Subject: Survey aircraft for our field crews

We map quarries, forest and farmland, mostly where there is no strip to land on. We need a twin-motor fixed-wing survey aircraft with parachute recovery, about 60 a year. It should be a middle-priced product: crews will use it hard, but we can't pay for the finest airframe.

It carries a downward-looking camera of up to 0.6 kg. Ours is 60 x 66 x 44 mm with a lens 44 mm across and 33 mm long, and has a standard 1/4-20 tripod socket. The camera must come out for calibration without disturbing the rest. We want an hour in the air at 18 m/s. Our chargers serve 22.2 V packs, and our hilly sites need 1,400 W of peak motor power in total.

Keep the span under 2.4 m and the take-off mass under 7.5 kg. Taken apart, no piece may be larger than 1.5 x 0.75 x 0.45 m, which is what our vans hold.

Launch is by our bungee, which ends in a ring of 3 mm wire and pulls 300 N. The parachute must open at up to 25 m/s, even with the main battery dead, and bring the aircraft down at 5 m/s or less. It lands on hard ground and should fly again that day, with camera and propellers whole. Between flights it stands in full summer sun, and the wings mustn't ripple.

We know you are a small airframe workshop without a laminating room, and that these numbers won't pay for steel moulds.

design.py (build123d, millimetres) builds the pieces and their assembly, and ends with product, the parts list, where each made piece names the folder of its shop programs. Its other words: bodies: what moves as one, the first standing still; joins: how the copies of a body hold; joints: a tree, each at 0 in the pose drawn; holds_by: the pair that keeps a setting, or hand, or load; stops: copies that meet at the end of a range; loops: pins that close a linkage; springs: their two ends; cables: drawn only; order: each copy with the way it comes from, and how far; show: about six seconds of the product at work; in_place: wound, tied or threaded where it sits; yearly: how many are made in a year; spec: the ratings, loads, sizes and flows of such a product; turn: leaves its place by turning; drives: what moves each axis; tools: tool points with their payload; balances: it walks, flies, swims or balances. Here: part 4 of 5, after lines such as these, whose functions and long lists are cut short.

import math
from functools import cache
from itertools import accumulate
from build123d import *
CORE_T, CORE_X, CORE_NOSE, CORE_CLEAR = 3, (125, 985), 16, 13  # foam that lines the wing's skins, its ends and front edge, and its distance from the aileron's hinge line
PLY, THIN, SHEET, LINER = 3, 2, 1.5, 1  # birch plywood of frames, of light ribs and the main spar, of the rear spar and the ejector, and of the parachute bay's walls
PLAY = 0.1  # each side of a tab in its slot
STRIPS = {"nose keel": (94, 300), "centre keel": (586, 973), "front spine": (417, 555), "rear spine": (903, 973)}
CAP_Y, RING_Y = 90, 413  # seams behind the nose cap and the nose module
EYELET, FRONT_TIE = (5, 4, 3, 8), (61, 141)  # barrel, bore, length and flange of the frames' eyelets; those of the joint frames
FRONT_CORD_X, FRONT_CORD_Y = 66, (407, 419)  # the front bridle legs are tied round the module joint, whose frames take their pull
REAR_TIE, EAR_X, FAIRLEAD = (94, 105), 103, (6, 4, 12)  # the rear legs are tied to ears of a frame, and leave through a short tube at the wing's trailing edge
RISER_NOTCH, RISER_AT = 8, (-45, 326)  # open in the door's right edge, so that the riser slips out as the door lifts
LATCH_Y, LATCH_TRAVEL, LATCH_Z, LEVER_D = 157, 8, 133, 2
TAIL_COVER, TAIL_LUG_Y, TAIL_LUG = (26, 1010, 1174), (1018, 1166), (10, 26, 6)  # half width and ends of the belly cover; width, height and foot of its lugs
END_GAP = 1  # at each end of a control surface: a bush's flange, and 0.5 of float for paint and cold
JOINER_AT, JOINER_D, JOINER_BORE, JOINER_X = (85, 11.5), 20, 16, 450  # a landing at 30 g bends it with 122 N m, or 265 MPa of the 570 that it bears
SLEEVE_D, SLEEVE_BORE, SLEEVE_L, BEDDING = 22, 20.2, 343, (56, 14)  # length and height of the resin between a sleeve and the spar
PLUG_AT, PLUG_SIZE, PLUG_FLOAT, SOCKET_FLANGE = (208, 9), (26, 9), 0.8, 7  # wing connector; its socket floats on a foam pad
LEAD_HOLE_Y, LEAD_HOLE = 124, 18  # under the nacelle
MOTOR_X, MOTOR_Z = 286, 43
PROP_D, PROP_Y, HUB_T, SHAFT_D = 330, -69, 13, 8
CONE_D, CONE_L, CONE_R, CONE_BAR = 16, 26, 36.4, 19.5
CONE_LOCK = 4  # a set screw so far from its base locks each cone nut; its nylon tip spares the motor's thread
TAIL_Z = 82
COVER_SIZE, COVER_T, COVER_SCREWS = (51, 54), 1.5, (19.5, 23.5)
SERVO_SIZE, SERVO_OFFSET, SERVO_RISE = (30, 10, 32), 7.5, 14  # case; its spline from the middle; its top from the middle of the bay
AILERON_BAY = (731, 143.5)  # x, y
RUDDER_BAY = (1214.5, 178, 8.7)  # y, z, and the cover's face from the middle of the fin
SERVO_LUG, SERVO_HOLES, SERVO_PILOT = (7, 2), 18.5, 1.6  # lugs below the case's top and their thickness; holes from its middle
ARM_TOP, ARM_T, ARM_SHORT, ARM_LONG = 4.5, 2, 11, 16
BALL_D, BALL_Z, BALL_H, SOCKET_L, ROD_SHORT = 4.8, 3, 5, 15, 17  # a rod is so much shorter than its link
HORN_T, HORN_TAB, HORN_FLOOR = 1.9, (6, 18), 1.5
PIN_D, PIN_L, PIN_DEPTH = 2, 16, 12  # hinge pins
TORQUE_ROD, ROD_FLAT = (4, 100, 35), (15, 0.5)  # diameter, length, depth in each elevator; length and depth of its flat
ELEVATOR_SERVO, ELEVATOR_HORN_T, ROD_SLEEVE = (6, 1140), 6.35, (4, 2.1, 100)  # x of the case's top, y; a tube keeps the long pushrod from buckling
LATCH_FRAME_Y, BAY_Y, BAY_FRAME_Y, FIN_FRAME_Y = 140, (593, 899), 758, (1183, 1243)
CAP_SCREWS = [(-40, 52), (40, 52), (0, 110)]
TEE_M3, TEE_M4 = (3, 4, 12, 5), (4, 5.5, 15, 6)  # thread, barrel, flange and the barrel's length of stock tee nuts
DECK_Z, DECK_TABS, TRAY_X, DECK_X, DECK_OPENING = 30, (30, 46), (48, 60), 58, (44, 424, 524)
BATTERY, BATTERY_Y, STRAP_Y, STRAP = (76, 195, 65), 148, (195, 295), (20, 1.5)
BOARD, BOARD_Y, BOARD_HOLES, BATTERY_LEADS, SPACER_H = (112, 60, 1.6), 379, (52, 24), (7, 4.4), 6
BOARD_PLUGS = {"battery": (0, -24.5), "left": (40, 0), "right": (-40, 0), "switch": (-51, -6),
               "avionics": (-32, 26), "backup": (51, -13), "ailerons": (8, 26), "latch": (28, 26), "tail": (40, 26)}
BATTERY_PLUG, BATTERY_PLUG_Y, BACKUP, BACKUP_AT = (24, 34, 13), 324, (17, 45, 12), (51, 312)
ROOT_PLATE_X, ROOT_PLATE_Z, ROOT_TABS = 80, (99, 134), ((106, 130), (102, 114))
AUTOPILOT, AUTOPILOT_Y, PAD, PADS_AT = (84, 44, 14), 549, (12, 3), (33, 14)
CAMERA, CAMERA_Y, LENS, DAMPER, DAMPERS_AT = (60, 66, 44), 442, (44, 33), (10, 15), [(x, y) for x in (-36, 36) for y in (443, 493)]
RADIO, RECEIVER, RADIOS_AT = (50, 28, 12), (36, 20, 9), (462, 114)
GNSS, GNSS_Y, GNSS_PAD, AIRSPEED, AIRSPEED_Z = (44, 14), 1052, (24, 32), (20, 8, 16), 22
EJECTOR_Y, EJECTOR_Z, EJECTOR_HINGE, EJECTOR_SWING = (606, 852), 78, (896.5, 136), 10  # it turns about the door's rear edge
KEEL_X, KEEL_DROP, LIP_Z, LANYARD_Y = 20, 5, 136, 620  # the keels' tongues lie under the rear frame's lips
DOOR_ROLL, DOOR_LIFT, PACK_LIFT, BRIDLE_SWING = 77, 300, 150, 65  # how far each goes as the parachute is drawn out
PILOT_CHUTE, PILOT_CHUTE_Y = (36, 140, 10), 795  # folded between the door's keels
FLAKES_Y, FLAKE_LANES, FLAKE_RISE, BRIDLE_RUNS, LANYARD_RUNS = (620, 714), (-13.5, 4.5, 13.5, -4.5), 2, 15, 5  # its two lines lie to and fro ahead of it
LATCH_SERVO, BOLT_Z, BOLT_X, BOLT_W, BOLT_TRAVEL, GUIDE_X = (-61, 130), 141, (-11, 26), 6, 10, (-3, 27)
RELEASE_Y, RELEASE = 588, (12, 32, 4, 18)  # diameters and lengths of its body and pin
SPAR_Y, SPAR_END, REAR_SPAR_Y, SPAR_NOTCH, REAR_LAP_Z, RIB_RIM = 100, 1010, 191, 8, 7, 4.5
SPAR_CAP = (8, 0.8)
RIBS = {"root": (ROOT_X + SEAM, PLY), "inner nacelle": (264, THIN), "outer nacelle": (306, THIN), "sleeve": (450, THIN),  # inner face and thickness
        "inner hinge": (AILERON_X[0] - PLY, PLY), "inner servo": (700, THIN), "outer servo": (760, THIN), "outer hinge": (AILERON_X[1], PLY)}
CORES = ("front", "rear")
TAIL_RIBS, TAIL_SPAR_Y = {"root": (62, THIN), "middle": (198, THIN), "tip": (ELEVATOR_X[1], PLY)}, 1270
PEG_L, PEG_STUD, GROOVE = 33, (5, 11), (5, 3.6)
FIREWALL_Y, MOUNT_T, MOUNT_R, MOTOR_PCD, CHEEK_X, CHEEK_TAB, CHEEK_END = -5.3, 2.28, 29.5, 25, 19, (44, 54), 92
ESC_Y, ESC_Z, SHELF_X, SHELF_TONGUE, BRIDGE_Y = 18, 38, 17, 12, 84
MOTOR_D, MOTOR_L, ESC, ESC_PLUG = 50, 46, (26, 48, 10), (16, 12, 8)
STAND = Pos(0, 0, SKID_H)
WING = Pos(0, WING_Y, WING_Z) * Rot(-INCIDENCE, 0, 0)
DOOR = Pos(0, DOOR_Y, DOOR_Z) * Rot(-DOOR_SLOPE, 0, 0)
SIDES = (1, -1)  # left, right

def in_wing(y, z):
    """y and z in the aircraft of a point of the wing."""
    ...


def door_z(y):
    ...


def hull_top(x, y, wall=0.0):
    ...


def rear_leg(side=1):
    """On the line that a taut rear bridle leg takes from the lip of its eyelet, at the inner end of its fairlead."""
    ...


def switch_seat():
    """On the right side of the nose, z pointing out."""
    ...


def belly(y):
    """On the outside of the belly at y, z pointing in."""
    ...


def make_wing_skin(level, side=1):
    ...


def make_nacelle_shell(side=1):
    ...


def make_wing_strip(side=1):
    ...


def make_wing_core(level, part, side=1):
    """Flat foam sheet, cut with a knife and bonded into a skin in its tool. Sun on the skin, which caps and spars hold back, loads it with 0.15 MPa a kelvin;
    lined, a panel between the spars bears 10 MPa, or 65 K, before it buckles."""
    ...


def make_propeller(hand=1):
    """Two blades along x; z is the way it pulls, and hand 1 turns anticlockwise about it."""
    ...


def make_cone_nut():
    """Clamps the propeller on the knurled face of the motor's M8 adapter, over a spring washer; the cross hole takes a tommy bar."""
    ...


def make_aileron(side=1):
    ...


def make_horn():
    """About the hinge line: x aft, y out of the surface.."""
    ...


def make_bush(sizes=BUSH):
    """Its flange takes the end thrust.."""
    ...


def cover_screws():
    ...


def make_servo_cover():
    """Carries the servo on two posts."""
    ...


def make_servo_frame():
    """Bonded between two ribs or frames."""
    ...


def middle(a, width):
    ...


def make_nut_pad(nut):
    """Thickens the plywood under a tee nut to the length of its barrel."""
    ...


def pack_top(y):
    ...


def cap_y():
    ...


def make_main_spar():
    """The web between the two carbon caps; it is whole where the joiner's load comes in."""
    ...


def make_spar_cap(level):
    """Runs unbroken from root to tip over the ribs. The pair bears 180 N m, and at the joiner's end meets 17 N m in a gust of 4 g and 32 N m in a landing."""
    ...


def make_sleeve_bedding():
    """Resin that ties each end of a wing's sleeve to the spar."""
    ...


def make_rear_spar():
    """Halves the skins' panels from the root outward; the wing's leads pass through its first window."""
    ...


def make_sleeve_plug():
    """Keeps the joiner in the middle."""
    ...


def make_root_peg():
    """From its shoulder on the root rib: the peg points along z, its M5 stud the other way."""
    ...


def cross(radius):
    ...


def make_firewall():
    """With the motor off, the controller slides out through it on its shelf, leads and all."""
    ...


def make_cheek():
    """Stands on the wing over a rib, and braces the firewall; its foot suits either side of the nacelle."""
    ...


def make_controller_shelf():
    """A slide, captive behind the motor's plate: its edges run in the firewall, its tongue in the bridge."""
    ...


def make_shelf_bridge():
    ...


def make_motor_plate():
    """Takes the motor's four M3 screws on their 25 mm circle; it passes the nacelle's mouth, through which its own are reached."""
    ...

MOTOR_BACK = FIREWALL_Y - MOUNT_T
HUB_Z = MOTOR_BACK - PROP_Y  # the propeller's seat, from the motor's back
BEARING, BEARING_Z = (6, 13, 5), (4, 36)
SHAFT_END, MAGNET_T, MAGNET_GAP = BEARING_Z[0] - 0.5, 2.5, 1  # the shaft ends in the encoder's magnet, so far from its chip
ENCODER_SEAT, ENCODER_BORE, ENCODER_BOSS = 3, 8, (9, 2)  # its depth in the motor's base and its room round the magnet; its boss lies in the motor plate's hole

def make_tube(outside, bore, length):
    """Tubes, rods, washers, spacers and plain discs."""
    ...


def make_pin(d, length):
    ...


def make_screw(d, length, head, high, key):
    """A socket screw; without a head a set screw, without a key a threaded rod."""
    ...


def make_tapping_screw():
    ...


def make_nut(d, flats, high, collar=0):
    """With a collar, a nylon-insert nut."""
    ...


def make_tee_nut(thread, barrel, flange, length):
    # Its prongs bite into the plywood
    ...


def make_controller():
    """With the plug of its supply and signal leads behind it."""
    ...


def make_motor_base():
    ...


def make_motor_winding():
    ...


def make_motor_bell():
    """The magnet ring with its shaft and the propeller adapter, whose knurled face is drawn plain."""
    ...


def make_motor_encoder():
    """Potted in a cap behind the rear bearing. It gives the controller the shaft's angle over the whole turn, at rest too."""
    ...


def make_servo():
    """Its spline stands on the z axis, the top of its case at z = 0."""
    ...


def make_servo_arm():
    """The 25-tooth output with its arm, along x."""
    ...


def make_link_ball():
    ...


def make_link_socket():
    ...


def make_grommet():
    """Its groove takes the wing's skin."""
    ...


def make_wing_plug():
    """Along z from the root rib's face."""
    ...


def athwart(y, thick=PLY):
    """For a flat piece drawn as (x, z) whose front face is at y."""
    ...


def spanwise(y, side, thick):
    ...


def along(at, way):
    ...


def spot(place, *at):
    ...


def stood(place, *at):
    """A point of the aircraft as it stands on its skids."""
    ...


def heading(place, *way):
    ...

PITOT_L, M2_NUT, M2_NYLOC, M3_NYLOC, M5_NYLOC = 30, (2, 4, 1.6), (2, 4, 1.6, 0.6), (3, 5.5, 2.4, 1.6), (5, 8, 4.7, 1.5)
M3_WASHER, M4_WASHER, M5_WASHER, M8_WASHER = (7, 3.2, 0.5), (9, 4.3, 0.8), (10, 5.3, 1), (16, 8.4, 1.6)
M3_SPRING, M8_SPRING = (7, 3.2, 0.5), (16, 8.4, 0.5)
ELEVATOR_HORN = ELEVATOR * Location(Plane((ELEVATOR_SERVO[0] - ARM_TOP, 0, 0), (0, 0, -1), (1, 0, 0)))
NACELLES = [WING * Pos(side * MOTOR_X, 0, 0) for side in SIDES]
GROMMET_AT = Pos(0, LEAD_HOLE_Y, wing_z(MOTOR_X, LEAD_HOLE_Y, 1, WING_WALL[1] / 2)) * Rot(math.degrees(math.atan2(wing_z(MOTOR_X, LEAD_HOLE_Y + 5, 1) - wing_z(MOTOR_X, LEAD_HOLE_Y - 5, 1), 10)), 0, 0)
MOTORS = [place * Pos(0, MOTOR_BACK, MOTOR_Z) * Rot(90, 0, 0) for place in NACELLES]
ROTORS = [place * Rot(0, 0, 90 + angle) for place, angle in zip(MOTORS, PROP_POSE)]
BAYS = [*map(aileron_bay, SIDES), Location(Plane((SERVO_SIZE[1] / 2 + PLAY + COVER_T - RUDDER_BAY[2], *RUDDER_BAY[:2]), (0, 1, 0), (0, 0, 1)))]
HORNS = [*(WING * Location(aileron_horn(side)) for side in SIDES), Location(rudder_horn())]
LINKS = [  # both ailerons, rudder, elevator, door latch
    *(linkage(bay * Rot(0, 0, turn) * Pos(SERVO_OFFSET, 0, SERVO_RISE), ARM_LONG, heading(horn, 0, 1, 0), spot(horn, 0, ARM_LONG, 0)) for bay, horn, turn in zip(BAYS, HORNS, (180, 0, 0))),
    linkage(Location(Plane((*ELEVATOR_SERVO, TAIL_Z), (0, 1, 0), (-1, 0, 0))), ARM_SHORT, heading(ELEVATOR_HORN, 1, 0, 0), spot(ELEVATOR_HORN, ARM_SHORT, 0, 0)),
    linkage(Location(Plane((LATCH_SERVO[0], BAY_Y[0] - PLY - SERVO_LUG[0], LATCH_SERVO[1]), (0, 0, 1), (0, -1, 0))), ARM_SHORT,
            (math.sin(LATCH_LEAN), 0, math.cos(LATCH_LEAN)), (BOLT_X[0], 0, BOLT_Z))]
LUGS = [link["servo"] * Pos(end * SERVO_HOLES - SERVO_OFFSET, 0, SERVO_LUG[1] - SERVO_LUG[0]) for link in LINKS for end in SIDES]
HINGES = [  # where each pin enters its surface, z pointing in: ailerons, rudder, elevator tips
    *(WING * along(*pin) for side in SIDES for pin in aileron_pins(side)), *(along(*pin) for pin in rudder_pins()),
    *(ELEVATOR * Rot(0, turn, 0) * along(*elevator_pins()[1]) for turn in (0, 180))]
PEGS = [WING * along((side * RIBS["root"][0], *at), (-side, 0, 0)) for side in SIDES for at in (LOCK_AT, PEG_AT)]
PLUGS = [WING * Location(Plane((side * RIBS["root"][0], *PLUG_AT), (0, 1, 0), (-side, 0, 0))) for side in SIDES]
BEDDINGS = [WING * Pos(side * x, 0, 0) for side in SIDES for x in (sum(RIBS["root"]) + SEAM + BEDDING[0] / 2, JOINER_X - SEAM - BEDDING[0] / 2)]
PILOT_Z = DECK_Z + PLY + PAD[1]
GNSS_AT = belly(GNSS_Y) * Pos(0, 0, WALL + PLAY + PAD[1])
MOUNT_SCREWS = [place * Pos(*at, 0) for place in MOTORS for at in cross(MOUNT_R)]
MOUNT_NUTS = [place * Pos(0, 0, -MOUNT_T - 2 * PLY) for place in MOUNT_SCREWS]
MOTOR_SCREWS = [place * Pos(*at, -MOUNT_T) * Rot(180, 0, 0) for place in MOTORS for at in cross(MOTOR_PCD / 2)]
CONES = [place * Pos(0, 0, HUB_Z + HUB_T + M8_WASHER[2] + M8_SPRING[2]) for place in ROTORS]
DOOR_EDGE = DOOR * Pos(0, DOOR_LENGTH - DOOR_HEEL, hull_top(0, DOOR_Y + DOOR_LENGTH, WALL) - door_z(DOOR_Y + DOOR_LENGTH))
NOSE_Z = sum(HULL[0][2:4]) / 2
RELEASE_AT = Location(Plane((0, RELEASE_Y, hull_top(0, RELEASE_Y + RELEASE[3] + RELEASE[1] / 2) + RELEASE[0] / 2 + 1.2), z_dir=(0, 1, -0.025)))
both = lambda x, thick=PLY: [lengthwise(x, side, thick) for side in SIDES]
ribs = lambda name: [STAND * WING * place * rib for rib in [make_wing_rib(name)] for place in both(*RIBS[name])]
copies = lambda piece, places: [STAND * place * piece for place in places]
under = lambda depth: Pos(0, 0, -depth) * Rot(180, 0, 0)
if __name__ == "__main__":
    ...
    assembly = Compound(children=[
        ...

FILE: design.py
        STAND * ELEVATOR_HORN * along((0, TORQUE_ROD[0] / 2 - ROD_FLAT[1] + 5, ELEVATOR_HORN_T / 2), (0, 1, 0)) * make_screw(3, 5, 0, 0, 1.5),  # Horn set screw-1
        STAND * WING * make_wing_skin(1),  # Left upper wing skin-1
        STAND * WING * make_wing_skin(-1),  # Left lower wing skin-1
        STAND * WING * make_wing_skin(1, -1),  # Right upper wing skin-1
        STAND * WING * make_wing_skin(-1, -1),  # Right lower wing skin-1
        STAND * WING * make_wing_core(1, "front"),  # Left upper front core-1
        STAND * WING * make_wing_core(1, "rear"),  # Left upper rear core-1
        STAND * WING * make_wing_core(-1, "front"),  # Left lower front core-1
        STAND * WING * make_wing_core(-1, "rear"),  # Left lower rear core-1
        STAND * WING * make_wing_core(1, "front", -1),  # Right upper front core-1
        STAND * WING * make_wing_core(1, "rear", -1),  # Right upper rear core-1
        STAND * WING * make_wing_core(-1, "front", -1),  # Right lower front core-1
        STAND * WING * make_wing_core(-1, "rear", -1),  # Right lower rear core-1
        STAND * WING * make_wing_strip(),  # Left wing strip-1
        STAND * WING * make_wing_strip(-1),  # Right wing strip-1
        *copies(make_main_spar(), [WING * spanwise(SPAR_Y, side, THIN) for side in SIDES]),  # Main spar
        *copies(make_spar_cap(1), [WING * spanwise(cap_y()[0], side, SPAR_CAP[0]) for side in SIDES]),  # Upper spar cap
        *copies(make_spar_cap(-1), [WING * spanwise(cap_y()[0], side, SPAR_CAP[0]) for side in SIDES]),  # Lower spar cap
        *copies(make_rear_spar(), [WING * spanwise(REAR_SPAR_Y, side, SHEET) for side in SIDES]),  # Rear spar
        *ribs("root"),  # Root rib
        *ribs("inner nacelle"),  # Inner nacelle rib
        *ribs("outer nacelle"),  # Outer nacelle rib
        *ribs("sleeve"),  # Sleeve rib
        *ribs("inner hinge"),  # Inner hinge rib
        *ribs("inner servo"),  # Inner servo rib
        *ribs("outer servo"),  # Outer servo rib
        *ribs("outer hinge"),  # Outer hinge rib
        *copies(make_tube(SLEEVE_D, SLEEVE_BORE, SLEEVE_L), [WING * along((side * RIBS["root"][0], *JOINER_AT), (side, 0, 0)) for side in SIDES]),  # Wing sleeve
        *copies(make_sleeve_bedding(), BEDDINGS),  # Sleeve bedding
        *copies(make_sleeve_plug(), [WING * along((side * (RIBS["root"][0] + SLEEVE_L), *JOINER_AT), (-side, 0, 0)) for side in SIDES]),  # Sleeve plug
        *copies(make_root_peg(), PEGS),  # Root peg
        *copies(make_tube(*M5_WASHER), [place * Pos(0, 0, -PLY - M5_WASHER[2]) for place in PEGS]),  # Peg washer
        *copies(make_nut(*M5_NYLOC), [place * under(PLY + M5_WASHER[2]) for place in PEGS]),  # Peg nut
        *copies(make_wing_plug(), PLUGS),  # Wing plug
        STAND * WING * make_aileron(),  # Left aileron-1
        STAND * WING * make_aileron(-1),  # Right aileron-1
        *copies(make_pin(PIN_D, PIN_L), [place * Pos(0, 0, PIN_DEPTH - PIN_L) for place in HINGES]),  # Hinge pin
        *copies(make_bush(), [place * Pos(0, 0, -END_GAP) * Rot(180, 0, 0) for place in HINGES]),  # Hinge bush
        *copies(make_horn(), HORNS),  # Control horn
        *copies(make_servo_frame(), BAYS),  # Servo frame
        *copies(make_servo_cover(), BAYS),  # Servo cover
        *copies(make_tapping_screw(), [bay * along((u, SERVO_SIZE[1] / 2 + PLAY + COVER_T, v), (0, 1, 0)) for bay in BAYS for u, v in cover_screws()]),  # Cover screw
        *copies(make_servo(), [link["servo"] for link in LINKS]),  # Servo
        *copies(make_servo_arm(), [link["arm"] for link in LINKS]),  # Servo arm
        *copies(make_tapping_screw(), LUGS[:6]),  # Servo screw
        *copies(make_screw(2, 8, 3.8, 2, 1.5), LUGS[6:]),  # Servo bolt
        *copies(make_nut(*M2_NYLOC), [lug * under(SERVO_LUG[1] + PLY) for lug in LUGS[6:]]),  # Servo nut
        *copies(make_link_ball(), [ball for link in LINKS for ball in link["balls"]]),  # Link ball
        *copies(make_link_socket(), [socket for link in LINKS for socket in link["sockets"]]),  # Link socket
        *copies(make_screw(2, 10, 3.8, 2, 1.5), [ball * Pos(0, 0, BALL_H) for link in LINKS for ball in link["balls"]]),  # Link screw
        *copies(make_nut(*M2_NYLOC), [link["balls"][0] * under(ARM_T) for link in LINKS]),  # Arm nut
        *copies(make_nut(*M2_NYLOC), [LINKS[k]["balls"][1] * under(HORN_T) for k in (0, 1, 2, 4)]),  # Horn nut
        *copies(make_screw(2, LINKS[0]["length"], 0, 0, 0), [link["rod"] for link in LINKS[:3]]),  # Pushrod
        STAND * LINKS[3]["rod"] * make_screw(2, LINKS[3]["length"], 0, 0, 0),  # Elevator pushrod-1
        STAND * LINKS[3]["rod"] * under((LINKS[3]["length"] - ROD_SLEEVE[2]) / 2) * make_tube(*ROD_SLEEVE),  # Pushrod sleeve-1
        STAND * LINKS[4]["rod"] * make_screw(2, LINKS[4]["length"], 0, 0, 0),  # Latch pushrod-1
        *copies(make_nut(*M2_NUT), [socket * along((SOCKET_L, 0, 0), (1, 0, 0)) for link in LINKS for socket in link["sockets"]]),  # Lock nut
        *copies(make_grommet(), [place * GROMMET_AT for place in NACELLES]),  # Lead grommet
        *copies(make_nacelle_shell(), NACELLES),  # Left nacelle shell
        *copies(make_nacelle_shell(-1), NACELLES),  # Right nacelle shell
        *copies(make_firewall(), [place * athwart(FIREWALL_Y) for place in NACELLES]),  # Firewall
        *copies(make_cheek(), [place * side for place in NACELLES for side in both(CHEEK_X)]),  # Nacelle cheek
        *copies(make_shelf_bridge(), [place * athwart(BRIDGE_Y, THIN) for place in NACELLES]),  # Shelf bridge
        *copies(make_controller_shelf(), [place * Pos(0, 0, ESC_Z) for place in NACELLES]),  # Controller shelf
        *copies(make_controller(), [place * Pos(0, ESC_Y + ESC[1] / 2, ESC_Z + THIN) for place in NACELLES]),  # Motor controller
        *copies(make_nut_pad(TEE_M3), MOUNT_NUTS),  # Mount nut pad
        *copies(make_tee_nut(*TEE_M3), [*MOUNT_NUTS, *(along((x, CAP_Y - PLY, z), (0, 1, 0)) for x, z in CAP_SCREWS)]),  # Tee nut
        *copies(make_tube(*M3_SPRING), MOUNT_SCREWS),  # Mount washer
        *copies(make_screw(3, 10, 5.5, 3, 2.5), [place * Pos(0, 0, M3_SPRING[2]) for place in MOUNT_SCREWS]),  # Mount screw
        *copies(make_tube(*M3_WASHER), [along((x, CAP_Y + PLY, z), (0, 1, 0)) for x, z in CAP_SCREWS]),  # Cap washer
        *copies(make_screw(3, 8, 5.5, 3, 2.5), [along((x, CAP_Y + PLY + M3_WASHER[2], z), (0, 1, 0)) for x, z in CAP_SCREWS]),  # Cap screw
        *copies(make_motor_plate(), [place * Pos(0, 0, -MOUNT_T) for place in MOTORS]),  # Motor plate
        *copies(make_screw(3, 6, 5.5, 3, 2.5), MOTOR_SCREWS),  # Motor screw
        *copies(make_motor_base(), MOTORS),  # Motor base
        *copies(make_motor_winding(), MOTORS),  # Motor winding
        *copies(make_tube(BEARING[1], BEARING[0] + 0.04, BEARING[2]), [place * Pos(0, 0, z) for place in MOTORS for z in BEARING_Z]),  # Motor bearing
        *copies(make_motor_bell(), ROTORS),  # Motor bell
        *copies(make_tube(BEARING[0], 0, MAGNET_T), [place * Pos(0, 0, SHAFT_END - MAGNET_T) for place in ROTORS]),  # Encoder magnet
        *copies(make_motor_encoder(), MOTORS),  # Motor encoder
        STAND * ROTORS[0] * Pos(0, 0, HUB_Z) * make_propeller(),  # Left propeller-1
        STAND * ROTORS[1] * Pos(0, 0, HUB_Z) * make_propeller(-1),  # Right propeller-1
        *copies(make_tube(*M8_WASHER), [place * Pos(0, 0, HUB_Z + HUB_T) for place in ROTORS]),  # Propeller washer
        *copies(make_tube(*M8_SPRING), [place * Pos(0, 0, -M8_SPRING[2]) for place in CONES]),  # Cone washer
        *copies(make_cone_nut(), CONES),  # Cone nut
        *copies(make_screw(3, 4, 0, 0, 1.5), [place * along((SHAFT_D / 2 + 4, 0, CONE_LOCK), (1, 0, 0)) for place in CONES]),  # Cone set screw
    ])

# ================================================================ product
X, Y, Z = Vector(1, 0, 0), Vector(0, 1, 0), Vector(0, 0, 1)
WING_UP, WING_AFT = (Vector(heading(WING, *way)) for way in (Z, Y))
HANDS = ("Left", "Right")
WHITE, BLACK = "#f1f0ec paint", "#1b1b1d plastic"
SURFACES = ("left aileron", "right aileron", "rudder", "elevator", "door latch")
RODS = ("Pushrod-1", "Pushrod-2", "Pushrod-3", "Elevator pushrod-1", "Latch pushrod-1")
HORN_NUTS = (["Horn nut-1"], ["Horn nut-2"], ["Horn nut-3"], [], ["Horn nut-4"])
MOTOR = "brushless outrunner motor 50 x 46, 450 rpm/V, 22.2 V 700 W, M8 propeller adapter with a knurled face, 12-bit absolute encoder"
SERVO = "slim wing servo 30 x 10 x 32, 7.4 V 1.08 N m, steel gears, magnetic encoder"
BALL_LINK, LATCH = "M2 ball link, 4.8 mm ball", "sprung hatch latch, 8 mm travel"
WING_RIBS = [f"{name.capitalize()} rib" for name in RIBS]
PLYWOOD = ["Cap ring", "Nose frame", "Latch frame", "Joint frame", "Battery tray", "Tray rail", "Battery cradle", "Sill", "Front hatch former", "Middle hatch former", "Rear hatch former",
           "Hatch tongue", "Camera deck", "Root plate", "Bay front frame", "Bay middle frame", "Bay rear frame", "Bay wall", "Bay floor", "Ejector plate",
           "Spring seat", "Door keel", "Door former", "Door catch", "Hinge plate", "Tail joint frame", "Servo plate", "Front fin frame", "Rear fin frame", "Stern plate",
           "Lower fin rib", "Upper fin rib", "Fin post", "Tailplane root rib", "Tailplane middle rib", "Tailplane tip rib", "Tailplane spar", "Main spar", "Rear spar",
           *WING_RIBS, "Sleeve plug", "Firewall", "Nose keelson", "Bay keelson", "Payload tray", "Payload rib", "Ejector arm", "Front ejector board", "Rear ejector board",
           "Joint nut pad", "Mount nut pad", "Nose knee", "Skid plate", "Skid bearer"]
SKINS = ["Nose cap", "Hatch", "Parachute door", "Tail cover", "Payload cover", "Tailplane skin A", "Tailplane skin B",
         *(f"{hand} {name}" for hand in HANDS for name in ("nose shell", "centre shell", "tail shell", "upper wing skin", "lower wing skin"))]


def made(names, material, finish, **more):
    return {name: {"folder": name.lower().replace(" ", "_"), "material": material, "finish": finish, **more} for name in names}


def bought(name, finish, grams, **more):
    return {"bought": name, "finish": finish, "grams": grams, **more}


def carbon(name, grams, **more):
    return bought("carbon fibre " + name, "#202022 plastic", grams, **more)


def glass(name, grams):
    return bought("glass fibre and epoxy " + name, "#cfd6b8 plastic", grams, flexible=True)


def foam_core(width, area):
    """Cut from stock sheet; the area is in square metres."""
    return bought(f"polymethacrylimide foam sheet {CORE_T} x {width} x {CORE_X[1] - CORE_X[0]}, 52 kg/m3", "#efe9d6 foam", round(52 * CORE_T * area, 1), flexible=True)


def resin(grams):
    return bought("epoxy resin with microballoons", "white plastic", grams)


def thread(d, pitch, start, end, male=False):
    return {"male": male, "d": d, "pitch": pitch, "from": list(start), "to": list(end)}


def of(name, *numbers):
    return [f"{name}-{n}" for n in numbers or (1,)]


def run(name, count, k=0):
    """The k-th set of so many copies."""
    return of(name, *range(k * count + 1, k * count + count + 1))


def pair(name, number=1):
    return [f"{hand} {name}-{number}" for hand in HANDS]


def glue(these, those):
    return [[a, b, "glue"] for a in these for b in those]


def put(copies, way=None, travel=60):
    return {"put": copies, **({"from": [round(v, 5) for v in Vector(way).normalized()], "travel": travel} if way else {})}


def lead(copies, *moves):
    return {"put": copies, "path": [[round(v, 3) for v in move] for move in moves]}


def poured(copies):
    return {"put": copies, "in_place": "poured"}


def group(name, steps, last):
    return [{"group": name, "steps": steps}, {**last, "put": ["@" + name]}]


def toward(place, *way):
    return Vector(heading(place, *way))


def hinge(name, place, limits=None, on="airframe", **more):
    return {"name": name, "type": "hinge", "on": on, "moves": name, "at": stood(place), "axis": heading(place, 0, 0, 1), **({"range": limits} if limits else {}), **more}


def pulls_out(name, place, travel, after, **more):
    """Lies in the ejector until the wind takes it."""
    return {"name": name, "type": "slide", "on": "ejector", "moves": name, "at": stood(place), "axis": [0, 0, 1], "range": travel, "comes_out": True, "holds_by": "load", "after": after, **more}


def servo_steps(k, way):
    """A servo into its seat, and its two screws; in plywood, bolts with nuts."""
    up = toward(LINKS[k]["servo"], *Z)
    screws = [put(run("Servo screw", 2, k), up)] if k < 3 else [put(run("Servo bolt", 2, k - 3), up), put(run("Servo nut", 2, k - 3), -up, 40)]
    return [put(of("Servo", k + 1) + of("Servo arm", k + 1), way), *screws]


def link_steps(k, out, way_in=None):
    """A pushrod with its two ball links, screwed to arm and horn."""
    up, back = toward(LINKS[k]["servo"], *Z), toward(LINKS[k]["sockets"][0], *X)
    ends = [put(copies, way, 30) for n, way in ((2 * k + 1, -back), (2 * k + 2, back)) for copies in (of("Lock nut", n), of("Link ball", n) + of("Link socket", n))]
    sleeve = [put(of("Pushrod sleeve"), back, 130)] * (k == 3)
    return [*group(SURFACES[k] + " pushrod", [put([RODS[k]]), *sleeve, *ends], lead([], up * 2, way_in or out * 60)), lead(run("Link screw", 2, k), up * 12, out * 60),
            *(lead([nut], up * -3.2, back * -30) for nut in HORN_NUTS[k] + of("Arm nut", k + 1))]


def cover_steps(k):
    """A servo on its cover, into its bay, and the horn and pushrod outside."""
    out = toward(BAYS[k], *Y)
    return [*group(SURFACES[k] + " servo", [put(of("Servo cover", k + 1)), *servo_steps(k, -out)], put([], out)), put(run("Cover screw", 4, k), out),
            put(of("Control horn", k + 1), toward(HORNS[k], *Y)), *link_steps(k, out)]


def nacelle_steps(k):
    n, fore = k + 1, -WING_AFT
    motor = [put([f"Motor {part}-{n}" for part in ("base", "winding", "bell", "encoder")] + run("Motor bearing", 2, k) + of("Encoder magnet", n)), put(of("Motor plate", n), -fore), put(run("Motor screw", 4, k), -fore)]
    steps = [put(of("Shelf bridge", n)), put(of("Nacelle cheek", 2 * n - 1), X), put(of("Nacelle cheek", 2 * n), -X),
             *group(f"firewall {n}", [put(of("Firewall", n)), put(run("Mount nut pad", 4, k), -fore), put(run("Tee nut", 4, k), -fore)], put([], fore)),
             put(of("Left nacelle shell", n), X), put(of("Right nacelle shell", n), -X)]
    return [*group(f"nacelle {n}", steps, lead([], (fore + WING_UP * 0.2) * 40, WING_UP * 80)),
            *group(f"controller {n}", [put(of("Controller shelf", n)), put(of("Motor controller", n), WING_UP)], put([], fore, 150)),
            *group(f"motor {n}", motor, put([], fore, 80)), put(run("Mount washer", 4, k), fore), put(run("Mount screw", 4, k), fore),
            put(of(f"{HANDS[k]} propeller"), fore), *(put(of(name, n), fore) for name in ("Propeller washer", "Cone washer", "Cone nut")), put(of("Cone set screw", n), toward(CONES[k], *X), 20)]

def wing_cores(hand, level):
    return [f"{hand} {level} {part} core-1" for part in CORES]


def wing_steps(k):
    n, out, hand = k + 1, X * SIDES[k], HANDS[k]
    root = [put(of("Root rib", n)), put(run("Root peg", 2, k), -out), put(run("Peg washer", 2, k), out), put(run("Peg nut", 2, k), out), put(of("Wing plug", n), -out)]
    upper = [put(of(f"{hand} upper wing skin")), put(wing_cores(hand, "upper"), -WING_UP)]
    steps = [put(of(f"{hand} lower wing skin")), put(wing_cores(hand, "lower"), WING_UP), put(of("Lower spar cap", n) + of(f"{hand} wing strip"), WING_UP), put(of("Main spar", n) + of("Rear spar", n), WING_UP),
             *group(f"root rib {n}", root, put([], WING_UP)), put([f"{rib}-{n}" for rib in WING_RIBS[1:]], WING_UP), put(of("Servo frame", n), WING_UP),
             put(of("Wing sleeve", n), -out, 360), lead(of("Sleeve plug", n), out * 8, WING_UP * 50), poured(run("Sleeve bedding", 2, k)), put(of("Upper spar cap", n), WING_UP),
             lead(of("Hinge bush", 2 * n - 1), out * 6, WING_UP * 50), lead(of("Hinge bush", 2 * n), out * -6, WING_UP * 50), put(of(f"{hand} aileron"), WING_UP),
             lead(of("Hinge pin", 2 * n - 1), out * -20, WING_UP * 50), lead(of("Hinge pin", 2 * n), out * 20, WING_UP * 50),
             *group(f"upper skin {n}", upper, put([], WING_UP)), put(of("Lead grommet", n), WING_UP), *cover_steps(k), *nacelle_steps(k)]
    return group(f"{hand.lower()} wing", steps, put([], out, 480))


def tailplane_skins(k):
    """Lower and upper skin of one half."""
    return [("Tailplane skin B-1", "Tailplane skin A-1"), ("Tailplane skin A-2", "Tailplane skin B-2")][k]


def tailplane_steps(k):
    n, out, (lower, upper) = k + 1, X * SIDES[k], tailplane_skins(k)
    steps = [put([lower]), put([f"Tailplane {name} rib-{n}" for name in TAIL_RIBS], Z), put(of("Tailplane spar", n), Z), lead(of("Hinge bush", 7 + k), out * -6, Z * 40),
             put(of("Elevator", n), Z), lead(of("Hinge pin", 7 + k), out * 17, Z * 40), poured(of("Tailplane bead", n)), put([upper], Z)]
    return group(f"tailplane {n}", steps, put([], out, 220))


def bay_steps():
    ejector = [put(of("Ejector plate")), put(run("Ejector arm", 2) + of("Spring seat", 3, 4), -Z, 90), put(of("Front ejector board") + of("Rear ejector board"), Z, 80)]
    door = [put(of("Parachute door")), put(of("Door keel", 1, 2), -Z), put(of("Door former"), -Z), put(of("Door catch"), -Z)]
    hooked = {**lead([], Z * 100), "turn": {"at": stood(DOOR_EDGE), "axis": [-1, 0, 0], "angle": EJECTOR_SWING + DOOR_ROLL}}
    return [put(of("Bay keelson")), put(of("Bay floor"), Z), put(of("Bay middle frame"), -Z, 140), put(of("Bridle eyelet", 5, 6) + run("Skid bearer", 2), -Y), put(of("Spring seat", 1, 2), Z),
            put(of("Ejector spring", 1, 2), Z), *group("ejector", ejector, put([], Z, 100)), put(run("Bay wall", 2), Z, 90), put(of("Bay front frame"), -Y), put(of("Bay rear frame"), Y),
            put(run("Hinge plate", 2), Y), put(of("Ejector pin"), X), put(of("Tail joint frame"), Y), put(of("Joining band"), Y), put(of("Centre keel strip") + pair("skid strip"), -Z),
            put(of("Parachute"), Z, 110), put(of("Pilot chute"), Z), put(of("Bolt guide"), -Y), *group("door", door, hooked),
            lead(of("Door bolt"), X * -31, Y * -60), *servo_steps(4, -Y), *link_steps(4, -Y)]


def centre_steps():
    plates = [[put(of("Root plate", n)), *group(f"lock block {n}", [put(of("Lock block", n)), put(of("Lock screw nut", n), Y)], put([], X * side))] for n, side in enumerate(SIDES, 1)]
    frame = [put(of("Joint frame", 2)), put(run("Joint nut pad", 2) + of("Joint block", 3, 4) + of("Bridle eyelet", 3, 4), Y), put(run("Joint tee nut", 4), Y)]
    return [*group("camera deck", [put(of("Camera deck")), put(run("Deck nut", 4), Z)], put([], -Y)),
            *(step for n, plate in enumerate(plates, 1) for step in group(f"root plate {n}", plate, put([], -Y, 380))),
            *(put(of(name, n), X * side) for n, side in enumerate(SIDES, 1) for name in ("Socket pad", "Wing socket")),
            put(of("Control receiver"), -X, 40), put(of("Data radio"), X, 40), *group("joint frame", frame, put([], -Y))]


def payload_steps():
    """The autopilot goes in through the belly and stays on the deck. The camera goes on its tray at the bench, and the tray up through the same opening."""
    camera = [put(of("Camera bracket")), put(of("Camera"), Z, 90), put(of("Camera screw"), Y)]
    steps = [put(of("Payload tray")), *group("camera port", [put(of("Port frame")), put(of("Port glass"), Z)], put([], -Z)), put(run("Camera damper", 4), Z),
             put(run("Lower damper screw", 4) + run("Payload rib", 2), -Z), put(of("Payload cover"), -Z), *group("camera", camera, put([], Z)), put(run("Upper damper screw", 4), Z)]
    return [*group("autopilot", [put(of("Autopilot")), put(run("Autopilot pad", 4), -Z)], lead([], Z * 4, Y * -60, Z * -130)),
            *group("payload", steps, put([], -Z, 130)), put(run("Payload washer", 4), -Z), put(run("Payload screw", 4), -Z)]


def tail_cover_steps():
    cover = [put(of("Tail cover")), put(of("Receiver pad"), Z), put(of("Satellite receiver"), Z)]
    return [*group("tail cover", cover, put([], -Z)), *(put(of("Tail cover screw", n), -toward(belly(y), *Z)) for n, y in enumerate(TAIL_LUG_Y, 1))]


def tail_steps():
    return [*group("servo plate", [put(of("Servo plate")), put(run("Cover lug", 2), -X), *servo_steps(3, -X)], put([], Y)), put(of("Front fin frame"), Y), put(of("Stern plate", 1, 2), Y),
            put(of("Rear fin frame"), Y, 80), put(of("Servo frame", 3), -X), put(of("Lower fin rib") + of("Upper fin rib"), Y), put(of("Fin post"), X),
            lead(of("Hinge bush", 5), Z * 6, X * 40), lead(of("Hinge bush", 6), Z * -6, X * 40), put(of("Rudder"), Y, 80),
            lead(of("Hinge pin", 5), Z * -20, X * 40), put(of("Hinge pin", 6), Z), put(of("Torque rod bush", 1), X), put(of("Torque rod bush", 2), -X),
            put(of("Elevator horn"), -Z), put(of("Torque rod"), X, 110), put(of("Horn set screw"), toward(ELEVATOR_HORN, *Y)), *link_steps(3, -X, Y * 170)]


def shell_steps():
    left = [put(of("Left centre shell")), put(of("Left cord doubler") + of("Front spine strip") + of("Rear spine strip"), -Z, 20)]
    right = [put(of("Right centre shell")), put(of("Right cord doubler"), -Z, 20)]
    return [*group("left centre shell", left, put([], X, 140)), *group("right centre shell", right, put([], -X, 130)), put(of("Centre sleeve"), X, 230), put(run("Centre skid", 2), -Z),
            *(put(of("Fairlead", n), rear_leg(side).z_dir, 30) for n, side in enumerate(SIDES, 1)),
            put(of("Left tail shell"), X, 90), poured(of("Fin bead")), put(of("Right tail shell"), -X, 90), *cover_steps(2), *tail_cover_steps(),
            put(of("Tailplane tube") + of("Tailplane rod"), X, 420), *tailplane_steps(0), *tailplane_steps(1)]


def nose_steps():
    cap = [put(of("Nose cap")), *group("cap ring", [put(of("Cap ring")), put(of("Tee nut", 9, 10, 11), -Y)], put([], Y)), put(of("Pitot tube"), -Y), poured(of("Nose filling"))]
    keel = [put(of("Nose keelson", 1)), put(of("Launch hook"), -X), put(of("Nose keelson", 2), -X), put(of("Hook washer", 1, 3), X), put(run("Hook screw", 2), X),
            put(of("Hook washer", 2, 4), -X), put(run("Hook nut", 2), -X), put(of("Skid plate"), -Z)]
    knees = [step for n, side in enumerate(SIDES, 1) for step in group(f"knee {n}", [put(of("Nose knee", n)), put(of("Joint block", n), X * -side)], put([], Y))]
    steps = [put(of("Battery tray")), *group("keel", keel, put([], -Z)), put(of("Tray rail", 1, 2) + run("Board nut", 4), -Z), put(of("Battery cradle"), -Z),
             put(run("Board spacer", 4) + of("Backup battery"), Z), put(of("Power board"), Z), put(run("Board screw", 4), Z), *knees,
             put(of("Joint frame", 1), Y), put(of("Sill", 1, 2) + of("Bridle eyelet", 1, 2), -Y), put(of("Latch frame"), -Y), put(of("Nose keel strip"), -Z),
             put(of("Airspeed sensor"), -Y), put(of("Left nose shell"), X, 130), put(of("Nose frame"), -X, 130), put(of("Right nose shell"), -X, 130), poured(pair("knee fillet")), put(of("Nose skid"), -Z),
             put(of("Arming switch"), switch_seat().z_dir), lead(of("Switch nut"), switch_seat().z_dir * -30, Y * 70, Z * 120),
             *group("nose cap", cap, put([], -Y)), *(lead(run(name, 3), Y * 70, Z * 120) for name in ("Cap washer", "Cap screw"))]
    return [*group("nose", steps, put([], -Y)), *(lead(copies, Y * -70, Z * 150) for copies in (run("Joint washer", 4), run("Joint screw", 2) + run("Upper joint screw", 2)))]


def hatch_steps():
    steps = [put(of("Hatch")), put([f"{name} hatch former-1" for name in ("Front", "Middle", "Rear")], -Z, 90), put(of("Hatch tongue"), -Z, 90),
             put(of("Hatch latch") + of("Hatch latch pin"), -Z, 90), put(of("Hatch knob"), Z)]
    swing = {"turn": {"at": stood(Pos(0, RING_Y - 2, hull_top(0, RING_Y) - 2)), "axis": [1, 0, 0], "angle": -6}, "aside": {"Hatch latch pin-1": [0, LATCH_TRAVEL, 0]}}
    return group("hatch", steps, {**lead([], Vector(0, -8, 1), Z * 100), **swing})


def wire(d, finish, *points, side=1, place=Location()):
    """A cable through points (x, y, z), on the left or mirrored; a point may name its body first, and give a direction last."""
    through = []
    for point in points:
        body, x, y, z, *way = point if isinstance(point[0], str) else ("airframe", *point)
        through.append([body, stood(place, side * x, y, z), *(heading(place, side * u, v, w) for u, v, w in way)])
    return {"d": d, "finish": finish, "through": through}


def three_core(apart, *points, **where):
    """Return, supply and signal side by side; they lie one above another where the lead runs along 'apart'."""
    beside = lambda point, k: (*(Vector(point[:3]) + (Z if point[3:] and apart.dot(point[3]) else apart) * (k * CORE)), *point[3:])
    return [wire(CORE, finish, *(beside(point, k) for point in points), **where) for k, finish in ((-1, DARK), (0, RED), (1, "orange rubber"))]


def on_board(plug, dx=0, dy=0, side=1):
    return side * (BOARD_PLUGS[plug][0] + dx), BOARD_Y + BOARD_PLUGS[plug][1] + dy, DECK_Z + PLY + SPACER_H + BOARD[2], Z


def on_pilot(x, dy):
    """A socket on the autopilot, and the bight above it that gives its plug room to be drawn."""
    return (x, AUTOPILOT_Y + dy, PILOT_Z + AUTOPILOT[2], Z), (0.8 * x, AUTOPILOT_Y + dy, PILOT_Z + 45), (x, AUTOPILOT_Y + 1.4 * dy, PILOT_Z + 65)


RED, DARK, GREY, TAN = "red rubber", "black rubber", "grey rubber", "#c9a56a rubber"  # the tan cords are braided aramid
POWER, PHASE, SIGNAL, CORE, CORD, LINE = 4, 2.5, 2, 1.2, 2.6, 1.5
SOCKET_X, (SOCKET_Y, SOCKET_Z), PLUG_X = ROOT_PLATE_X - 3.5, in_wing(*PLUG_AT), RIBS["root"][0] + 9
ESC_LEADS, ESC_BACK = ESC_Z + THIN + ESC[2] / 2, ESC_Y + ESC[1] + ESC_PLUG[1]


def service_loop(k):
    """From a wing's grommet once round the nacelle to the controller's plug: enough to draw the controller out of the nacelle's mouth. k counts the leads side by side."""
    r = 13 + 3.6 * k
    loop = [(3.6 * k, LEAD_HOLE_Y, 28, Z), (3 * k - 4, 108, 52), (-r, 58, 66), (0, 52 - r, 69), (r, 56, 66), (r, 84, 60), (6 + 3 * k, 102 + 2 * k, 51), (-4.5 * k, ESC_BACK + 10, ESC_LEADS + 1)]
    return [(MOTOR_X + x, *rest) for x, *rest in (*loop, (-4.5 * k, ESC_BACK, ESC_LEADS, -Y))]


def wing_cables(side):
    """From the power board and the autopilot to a wing's socket, and on from its plug."""
    cables, rib = [], RIBS["inner nacelle"][0]
    for way, finish in ((1, RED), (-1, DARK)):
        cables += [wire(POWER, finish, on_board("left", dy=-3.6 * way), (46, 402, 73 + 3 * way), (49, 430, 75 + 3 * way, Y), (60, 560, 76 + 3 * way), (60, 600, 78 + 3 * way, Y),
                        (55, SOCKET_Y - 8 - 4 * way, 104), (SOCKET_X, SOCKET_Y - 5 - 3 * way, SOCKET_Z, X), side=side),
                   wire(POWER, finish, (PLUG_X, PLUG_AT[0] - 5 - 3 * way, PLUG_AT[1], X), (158 - 6 * way, REAR_SPAR_Y, 11), (rib, 138 - 4 * way, 11), *service_loop(-way), side=side, place=WING)]
    return cables + [
        *(wire(PHASE, DARK, (MOTOR_X + x / 2, ESC_Y, ESC_LEADS, -Y), (MOTOR_X + 0.8 * x, 5, MOTOR_Z + z - 7), (MOTOR_X + x, MOTOR_BACK, MOTOR_Z + z, -Y), side=side, place=WING)
          for x, z in ((-11.5, 20), (9.5, 20.5), (12.5, 20))),
        wire(SIGNAL, GREY, (MOTOR_X, MOTOR_BACK + ENCODER_BOSS[1], MOTOR_Z, Y), (MOTOR_X, ESC_Y, ESC_LEADS, Y), side=side, place=WING),
        wire(SIGNAL, GREY, *on_pilot(38, 3), (56, 566, 96), (68, 582, 86), (70, 600, 84, Y), (60, SOCKET_Y + 2, 106), (SOCKET_X, SOCKET_Y + 6, SOCKET_Z, X), side=side),
        wire(3, GREY, on_board("ailerons", dx=2.5 * side, side=side), (20, 404, 64), (46, 418, 66), (54, 450, 66, Y), (66, 600, 68, Y), (58, SOCKET_Y + 8, 102), (SOCKET_X, SOCKET_Y + 10, SOCKET_Z, X), side=side),
        wire(SIGNAL, GREY, (PLUG_X, PLUG_AT[0] + 4, PLUG_AT[1], X), (176, REAR_SPAR_Y, 11), (rib, 148, 11), *service_loop(0), side=side, place=WING),
        *three_core(Y, (PLUG_X, PLUG_AT[0] + 8, PLUG_AT[1], X), (188, REAR_SPAR_Y, 10), (rib, 166, 9), (330, 150, 10), (570, 140, 10), (690, AILERON_BAY[1], 6),
             (AILERON_BAY[0] + SERVO_RISE - SERVO_SIZE[2], AILERON_BAY[1], 4.5, X), side=side, place=WING)]


def aft(k):
    """From the autopilot along the right of the parachute bay."""
    return *on_pilot(-34, 6 + 4 * k), (-48, 576, 84 - 4 * k), (-55, 600, 66 - 4 * k, Y), (-54, 760, 68 - 4 * k), (-54, BAY_Y[1], 84 - 7 * k, Y)


def bridle():
    """Four legs, 400 long from the joint frames and 515 from the bay's middle frame, lie in a hank on the door and meet at the release. Taut, they hold it 375 over the back,
    above the centre of mass, and the door has room to leave under them. The riser goes in by the door's notch; the rest of it pays out of the bag."""
    pin, ring = spot(RELEASE_AT), spot(RELEASE_AT, 0, 0, RELEASE[1] + RELEASE[3])
    x, (y0, y1), (ear_x, ear_z), lead_out, lying = FRONT_CORD_X, FRONT_CORD_Y, REAR_TIE, rear_leg(), lambda points: [("release", *point) for point in points]
    hitch = [(ear_x - 5, BAY_FRAME_Y - 2, ear_z - 5), (81, BAY_FRAME_Y + PLY / 2, 91, Y), (85, BAY_FRAME_Y + 5, 98), (ear_x, BAY_FRAME_Y + PLY, ear_z, -Y)]
    rising = [(*spot(Location(lead_out), 0, 0, run), lead_out.z_dir) for run in (-7, FAIRLEAD[2])]
    loop = [(x, RING_Y, 158, Y), (x, y1, 152.5, -Z), (FRONT_TIE[0], RING_Y, FRONT_TIE[1], -Y), (x, y0, 152.5, Z), (x, RING_Y, 158, Y)]
    fronts = [[(66, 421, 167), (66, 429, 178), (65, 445, 190), (62, 477, 179), (56, 516, 168), (42, 564, 166), (6, 576, 171), (-10, 610, 169), (-11, 688, 164), (-4, 699, 164), (1, 682, 166)],
              [(68, 422, 167), (72, 434, 181), (78, 460, 186), (71, 513, 171), (54, 554, 167), (30, 590, 168), (21, 640, 168), (20, 698, 165), (14, 710, 165), (7, 690, 168)]]
    rears = [[(44, 679, 160), (27, 712, 162), (19, 734, 160), (2, 732, 161), (-8, 690, 168), (-15, 620, 172), (-26, 572, 169), (-34, 578, 168), (-24, 630, 172), (-16, 676, 171), (-9, 678, 172), (-6, 656, 173)],
             [(44, 672, 161), (22, 688, 168), (12, 724, 162), (4, 712, 167), (15, 660, 171), (32, 606, 171), (46, 562, 165), (54, 570, 162), (38, 626, 167), (22, 668, 172), (14, 669, 174), (10, 654, 174)]]
    cords = []
    for side, front, rear in zip(SIDES, fronts, rears):
        cords += [wire(CORD, TAN, *loop, side=side), wire(2 * CORD, TAN, (x, RING_Y - 2, 159), (x, RING_Y + 4, 162), side=side),
                  wire(CORD, TAN, loop[0][:3], *lying([*front, ring]), side=side), wire(CORD + 1.4, "white rubber", *lying(front[:2]), side=side),
                  wire(2 * CORD, TAN, (ear_x - 6, BAY_FRAME_Y - 3, ear_z - 6), (ear_x - 3, BAY_FRAME_Y - 3, ear_z - 2), side=side),
                  wire(CORD, TAN, *hitch, *rising, (84, 730, 135), (73, 698, 148), *lying([*rear, ring]), side=side)]
    bag = [(35, 736, 158), (4, 847, 151), (-26, 876, 147), (*spot(DOOR, RISER_AT[0] + 2, RISER_AT[1], 4), -Z), (-39, 879, 135, Vector(1, -1, 0)), (-28, 862, pack_top(862))]
    return cords + [wire(CORD, TAN, *lying([(*pin, -Y), (12, 580, 171), (30, 592, 167), (53, 612, 161), (57, 652, 159)]), *(("parachute", *point) for point in bag))]


def flakes(first, runs):
    """So many runs of line, to and fro on the bag between the door's keels, layer upon layer."""
    lanes = len(FLAKE_LANES)
    return [("parachute", FLAKE_LANES[k % lanes], y, pack_top(y) + FLAKE_RISE * (k // lanes + 0.5), Y * (-1) ** k) for k in range(first, first + runs) for y in FLAKES_Y[::(-1) ** k]]


def lanyards():
    """The pilot chute's bridle, 1.6 m from the front of the bag, and on top of it the lanyard, 0.6 m from the pilot chute's crown to the door. Both are drawn at full length."""
    tie, face = EJECTOR_Y[0] + 8, PILOT_CHUTE_Y - PILOT_CHUTE[1] / 2
    return [wire(LINE, TAN, ("parachute", 0, tie, pack_top(tie), Z), *flakes(0, BRIDLE_RUNS), ("parachute", 6, face, pack_top(face) + 5, Y)),
            wire(LINE, TAN, ("parachute", -6, face, pack_top(face) + 7, -Y), *flakes(BRIDLE_RUNS, LANYARD_RUNS), ("parachute", 8, tie, pack_top(tie) + 12),
                 ("door", KEEL_X + PLY, LANYARD_Y, door_z(LANYARD_Y), X))]


# Rails: 22.2 V 66 A at the peak from the battery through its 70 A anti-spark plug and 6 mm2 leads to the power board, where a suppressor and a capacitor damp it;
# on through shunt, switches and soldered fuses to both motor controllers (33 A each, fuse 40 A, 12 AWG, through the wing connectors).
# Three converters, each behind a fuse of its own: 5 V 3 A to the autopilot, which feeds radios, satellite receiver, camera and airspeed sensor; 7.4 V 5 A through the wing connectors
# to both aileron servos; 7.4 V 5 A to the autopilot's servo rail for rudder and elevator. A servo stalls at 2.3 A, so each rail bears both of its servos stalled.
# The 7.4 V backup battery feeds the 5 V converter and the door latch through a transistor and diodes, so the parachute opens with the flight battery or any servo rail dead.
# The arming switch's second pole turns that transistor on: disarmed, nothing draws on the backup, and the aircraft goes dead with its battery plug.
# A fused 8.4 V 50 mA charger, which reads the backup's thermistor, keeps it full from the flight battery. The autopilot reads it behind the transistor, and won't launch under 7.8 V.
# Each motor: three phase leads from its controller, which has a signal lead from the autopilot and brakes it electrically.
# Each motor's encoder: 5 V 15 mA from its controller, on one plugged lead through the motor plate and the firewall. On the recovery command the controller brakes, turns the blades
# level by the encoder and holds them there; then the door opens. It stores that angle, with the blades laid along the wing, whenever a propeller has been fitted.
# Each servo has its signal from the autopilot. The arming switch's first pole, on the board's input, cuts both motors.
PLUG_Z, PLUG_ENDS, LATCH_LEADS = DECK_Z + PLY + BATTERY[2] + PAD[1] + BATTERY_PLUG[2] / 2, middle(BATTERY_PLUG_Y, BATTERY_PLUG[1]), LATCH_SERVO[1] - SERVO_OFFSET - SERVO_SIZE[0] / 2
CABLES = [
    *(wire(POWER + 1, finish, on_board("battery", dx), (dx, BOARD_Y - 16, 72), (dx, BOARD_Y - 18, 96), (0.8 * dx, PLUG_ENDS[1], PLUG_Z, -Y)) for dx, finish in ((BATTERY_LEADS[0], RED), (-BATTERY_LEADS[0], DARK))),
    *(wire(POWER + 1, finish, (dx, 250, DECK_Z + PLY + BATTERY[2], Z), (dx, 272, PLUG_Z + 10, Y), (dx, PLUG_ENDS[0], PLUG_Z, Y)) for dx, finish in ((5.6, RED), (-5.6, DARK))),
    *(wire(CORE, finish, on_board("backup", dy=2.5 * k), (BACKUP_AT[0] + 7 + 1.5 * k, 352, 58, -Y), (BACKUP_AT[0] + 2 + 1.5 * k, BACKUP_AT[1] + 18, DECK_Z + PLY + BACKUP[2], -Z))
      for k, finish in ((1, RED), (0, DARK), (-1, "orange rubber"))),
    *wing_cables(1), *wing_cables(-1),
    *(wire(3, GREY, on_board(plug), (side * 42, 408, 58), (side * 48, 424, 60), (side * 49, 490, 62, Y), (side * 40, 508, 92), *on_pilot(side * 24, -14)[:0:-1], (*on_pilot(side * 24, -14)[0][:3], -Z))
      for plug, side in (("tail", 1), ("avionics", -1))),
    wire(3, GREY, on_board("latch"), (18, 404, 84), (-20, 408, 100), (-42, 430, 102, Y), (-58, 560, 80), (-62, 596, 84), (LATCH_SERVO[0], 612, LATCH_LEADS, Z)),
    wire(CORE, "orange rubber", *on_pilot(-28, 3), (-46, 572, 96), (-56, 594, 87), (LATCH_SERVO[0], 606, LATCH_LEADS, Z)),
    *(wire(CORE, finish, on_board("switch", dy=dy), (-54, 366 + dy, 58), (-56 + dy, 340, 56), (-52 + dy, 200, 56), (*spot(Location(switch_seat()), 1.5 * dy, 0, -16), -X))
      for dy, finish in ((2, RED), (0, DARK), (-2, "orange rubber"))),
    *three_core(X, *on_pilot(31, -10), (42, 520, 102), (49, 490, 92, -Y), (49, 410, 92, -Y), (52, 340, 64), (46, 200, 46), (43, 146, 52, -Y), (16, 128, 50), (5, LATCH_FRAME_Y - 4, AIRSPEED_Z + AIRSPEED[2], -Z)),
    wire(3, "white rubber", (0, PITOT_L, NOSE_Z, Y), (0, 95, 62), (-4, 124, 52), (-4, LATCH_FRAME_Y - 4, AIRSPEED_Z + AIRSPEED[2], -Z)),
    *three_core(X, on_pilot(38, -17)[0], (39, 520, 70), (39, 480, 54, -Y), (39, 456, 78, Z), (39, 480, 102, Y), (39, 495, 87, -Z), (39, 480, 72, -Y),
                (CAMERA[0] / 2, 462, 72, -X)),  # its loop lets the tray down out of the belly before the camera is unplugged
    *(core for side, size in zip(SIDES, (RECEIVER, RADIO))
      for core in three_core(X, *on_pilot(38, -5), (56, 530, 100), (70, 510, 104), (ROOT_PLATE_X - size[2] / 2, RADIOS_AT[0] + size[0] / 2, RADIOS_AT[1], -Y), side=side)),
    *three_core(X, *aft(0), (-26, 950, 60), (-14, 992, 56, Y), (-24, 1016, 56), (-14, 1008, 48), (*spot(GNSS_AT, -11, -19, GNSS[1] / 2), Vector(0.5, 0.9, 0))),
    *three_core(X, *aft(1), (-42, 990, 82), (-14, 1080, 96), (-4, 1183, 100), (0, 1204, 122), (0.5, RUDDER_BAY[0], RUDDER_BAY[1] + SERVO_RISE - SERVO_SIZE[2], Z)),
    *three_core(X, *aft(2), (-16, 950, 58), (16, 990, 60), (28, 1020, 68), (28, 1080, 76), (28, ELEVATOR_SERVO[1] - SERVO_OFFSET - SERVO_SIZE[0] / 2, TAIL_Z, Y)),
    *bridle(), *lanyards()]
UNLATCHED = {"door latch": BOLT_TRAVEL, "release": BRIDLE_SWING}
ROLLED = {**UNLATCHED, "ejector": EJECTOR_SWING, "door.turn": DOOR_ROLL}

product = {
    "name": "Twin-motor fixed-wing survey aircraft",
    "yearly": 60,
    "pieces": {
        **made(SKINS, "ABS", WHITE),
        **made([f"{hand} nacelle shell" for hand in HANDS], "ABS", WHITE, inside="#161616 paint"),
        **made(PLYWOOD, "plywood", "plywood"),
        **made(["Nacelle cheek", "Controller shelf", "Shelf bridge"], "plywood", "#161616 paint"),
        **made(["Left aileron", "Right aileron", "Elevator", "Rudder"], "cedar", WHITE),
        **made(["Control horn", "Door bolt", "Motor plate", "Elevator horn", "Launch hook"], "aluminium 6061-T6", "aluminium"),
        **made(["Camera bracket"], "aluminium 5052-H32", "aluminium"),
        **made(["Root peg"], "aluminium 7075-T6", "aluminium", threads=[thread(PEG_STUD[0], 0.8, (0, 0, -2), (0, 0, -PEG_STUD[1]), True)]),
        **made(["Cone nut"], "aluminium 6061-T6", "#161618 paint", threads=[thread(SHAFT_D, 1.25, (0, 0, 0), (0, 0, 12)), thread(3, 0.5, (CONE_D / 2, 0, CONE_LOCK), (SHAFT_D / 2, 0, CONE_LOCK))]),
        **made(["Torque rod"], "aluminium 7075-T6", "aluminium"),
        **made(["Hinge bush", "Torque rod bush"], "brass C360", "brass"),
        **made(["Servo cover", "Servo frame"], "ASA", "#f1f0ec plastic"),
        **made(["Lock block", "Bolt guide", "Cover lug", "Port frame", "Hatch knob"], "ASA", BLACK),
        **made(["Autopilot pad", "Receiver pad", "Plug pad", "Socket pad"], "foam", "#303030 foam"),
        **made(["Nose skid", "Centre skid"], "foam", "#e8e7e2 foam"),
        **made(["Joint block"], "beech", "beech"),
        **made(["Ejector spring"], "spring steel", "steel"),
        **made(["Power board"], "FR4", "green"),
        "Motor base": bought(MOTOR, "#19191b paint", 35, threads=[thread(3, 0.5, (*at, 0), (*at, 7)) for at in cross(MOTOR_PCD / 2)]),
        "Motor winding": bought(MOTOR, "copper", 95),
        "Motor bearing": bought(MOTOR, "steel", 2.7),
        "Motor bell": bought(MOTOR, "#19191b paint", 75, threads=[thread(SHAFT_D, 1.25, (0, 0, HUB_Z + HUB_T - 2), (0, 0, HUB_Z + 24), True)]),
        "Motor encoder": bought(MOTOR, BLACK, 1.5),
        "Encoder magnet": bought(MOTOR, "steel", 0.5),  # N35SH, magnetised across its diameter
        "Motor controller": bought("brushless motor controller 22.2 V 40 A with brake, propeller parking and plugs", "#23324f plastic", 42),
        **{f"{hand} propeller": bought(f"balanced beech propeller 13 x 8, 8 mm bore, {turn}", "beech", 26, material="beech") for hand, turn in zip(HANDS, ("anticlockwise", "clockwise"))},
        "Cone set screw": bought("nylon-tipped socket set screw M3 x 4", "blackened steel", 0.15, threads=[thread(3, 0.5, (0, 0, 0), (0, 0, -4), True)]),
        "Servo": bought(SERVO, "#8c1d22 paint", 24),
        "Servo arm": bought(SERVO, BLACK, 2),
        "Link ball": bought(BALL_LINK, "brass", 0.4),
        "Link socket": bought(BALL_LINK, BLACK, 0.4, threads=[thread(2, 0.4, (SOCKET_L, 0, 0), (7, 0, 0))]),
        "Battery": bought("lithium polymer battery 22.2 V 16 Ah with protection and thermistor", "#2b2d33 plastic", 1900),
        "Battery strap": bought("hook and loop strap 20 x 400", "#101010 fabric", 6, material="fabric", flexible=True),
        "Battery plug": bought("anti-spark battery plug and socket AS150U, 70 A", BLACK, 22),
        "Backup battery": bought("lithium polymer battery 7.4 V 300 mAh with protection and thermistor", "#2b2d33 plastic", 18),
        "Autopilot": bought("autopilot (flight controller board) 5 V 2.5 W with two inertial units and barometer", "#d9701c plastic", 75),
        "Satellite receiver": bought("satellite receiver with compass 5 V 0.6 W", BLACK, 40),
        "Data radio": bought("data radio 900 MHz 5 V 1 W with antenna", "#9aa0a6 paint", 24),
        "Control receiver": bought("radio control receiver 2.4 GHz 5 V 0.2 W with antenna", BLACK, 10),
        "Airspeed sensor": bought("differential pressure sensor 5 V", "#1f5c34 plastic", 4),
        "Pitot tube": bought("pitot tube 3 x 30", "#d8d8d4 paint", 1),
        "Nose filling": resin(2),
        **{f"{hand} wing strip": glass("strip 20 x 0.25 x 935", 8.5) for hand in HANDS}, "Tailplane bead": resin(2), "Fin bead": resin(3), "Sleeve bedding": resin(3),
        **{f"{hand} knee fillet": resin(2) for hand in HANDS},
        **{f"{name.capitalize()} strip": glass(f"strip 24 x 0.4 x {y1 - y0}", round(0.0178 * (y1 - y0), 1)) for name, (y0, y1) in STRIPS.items()},
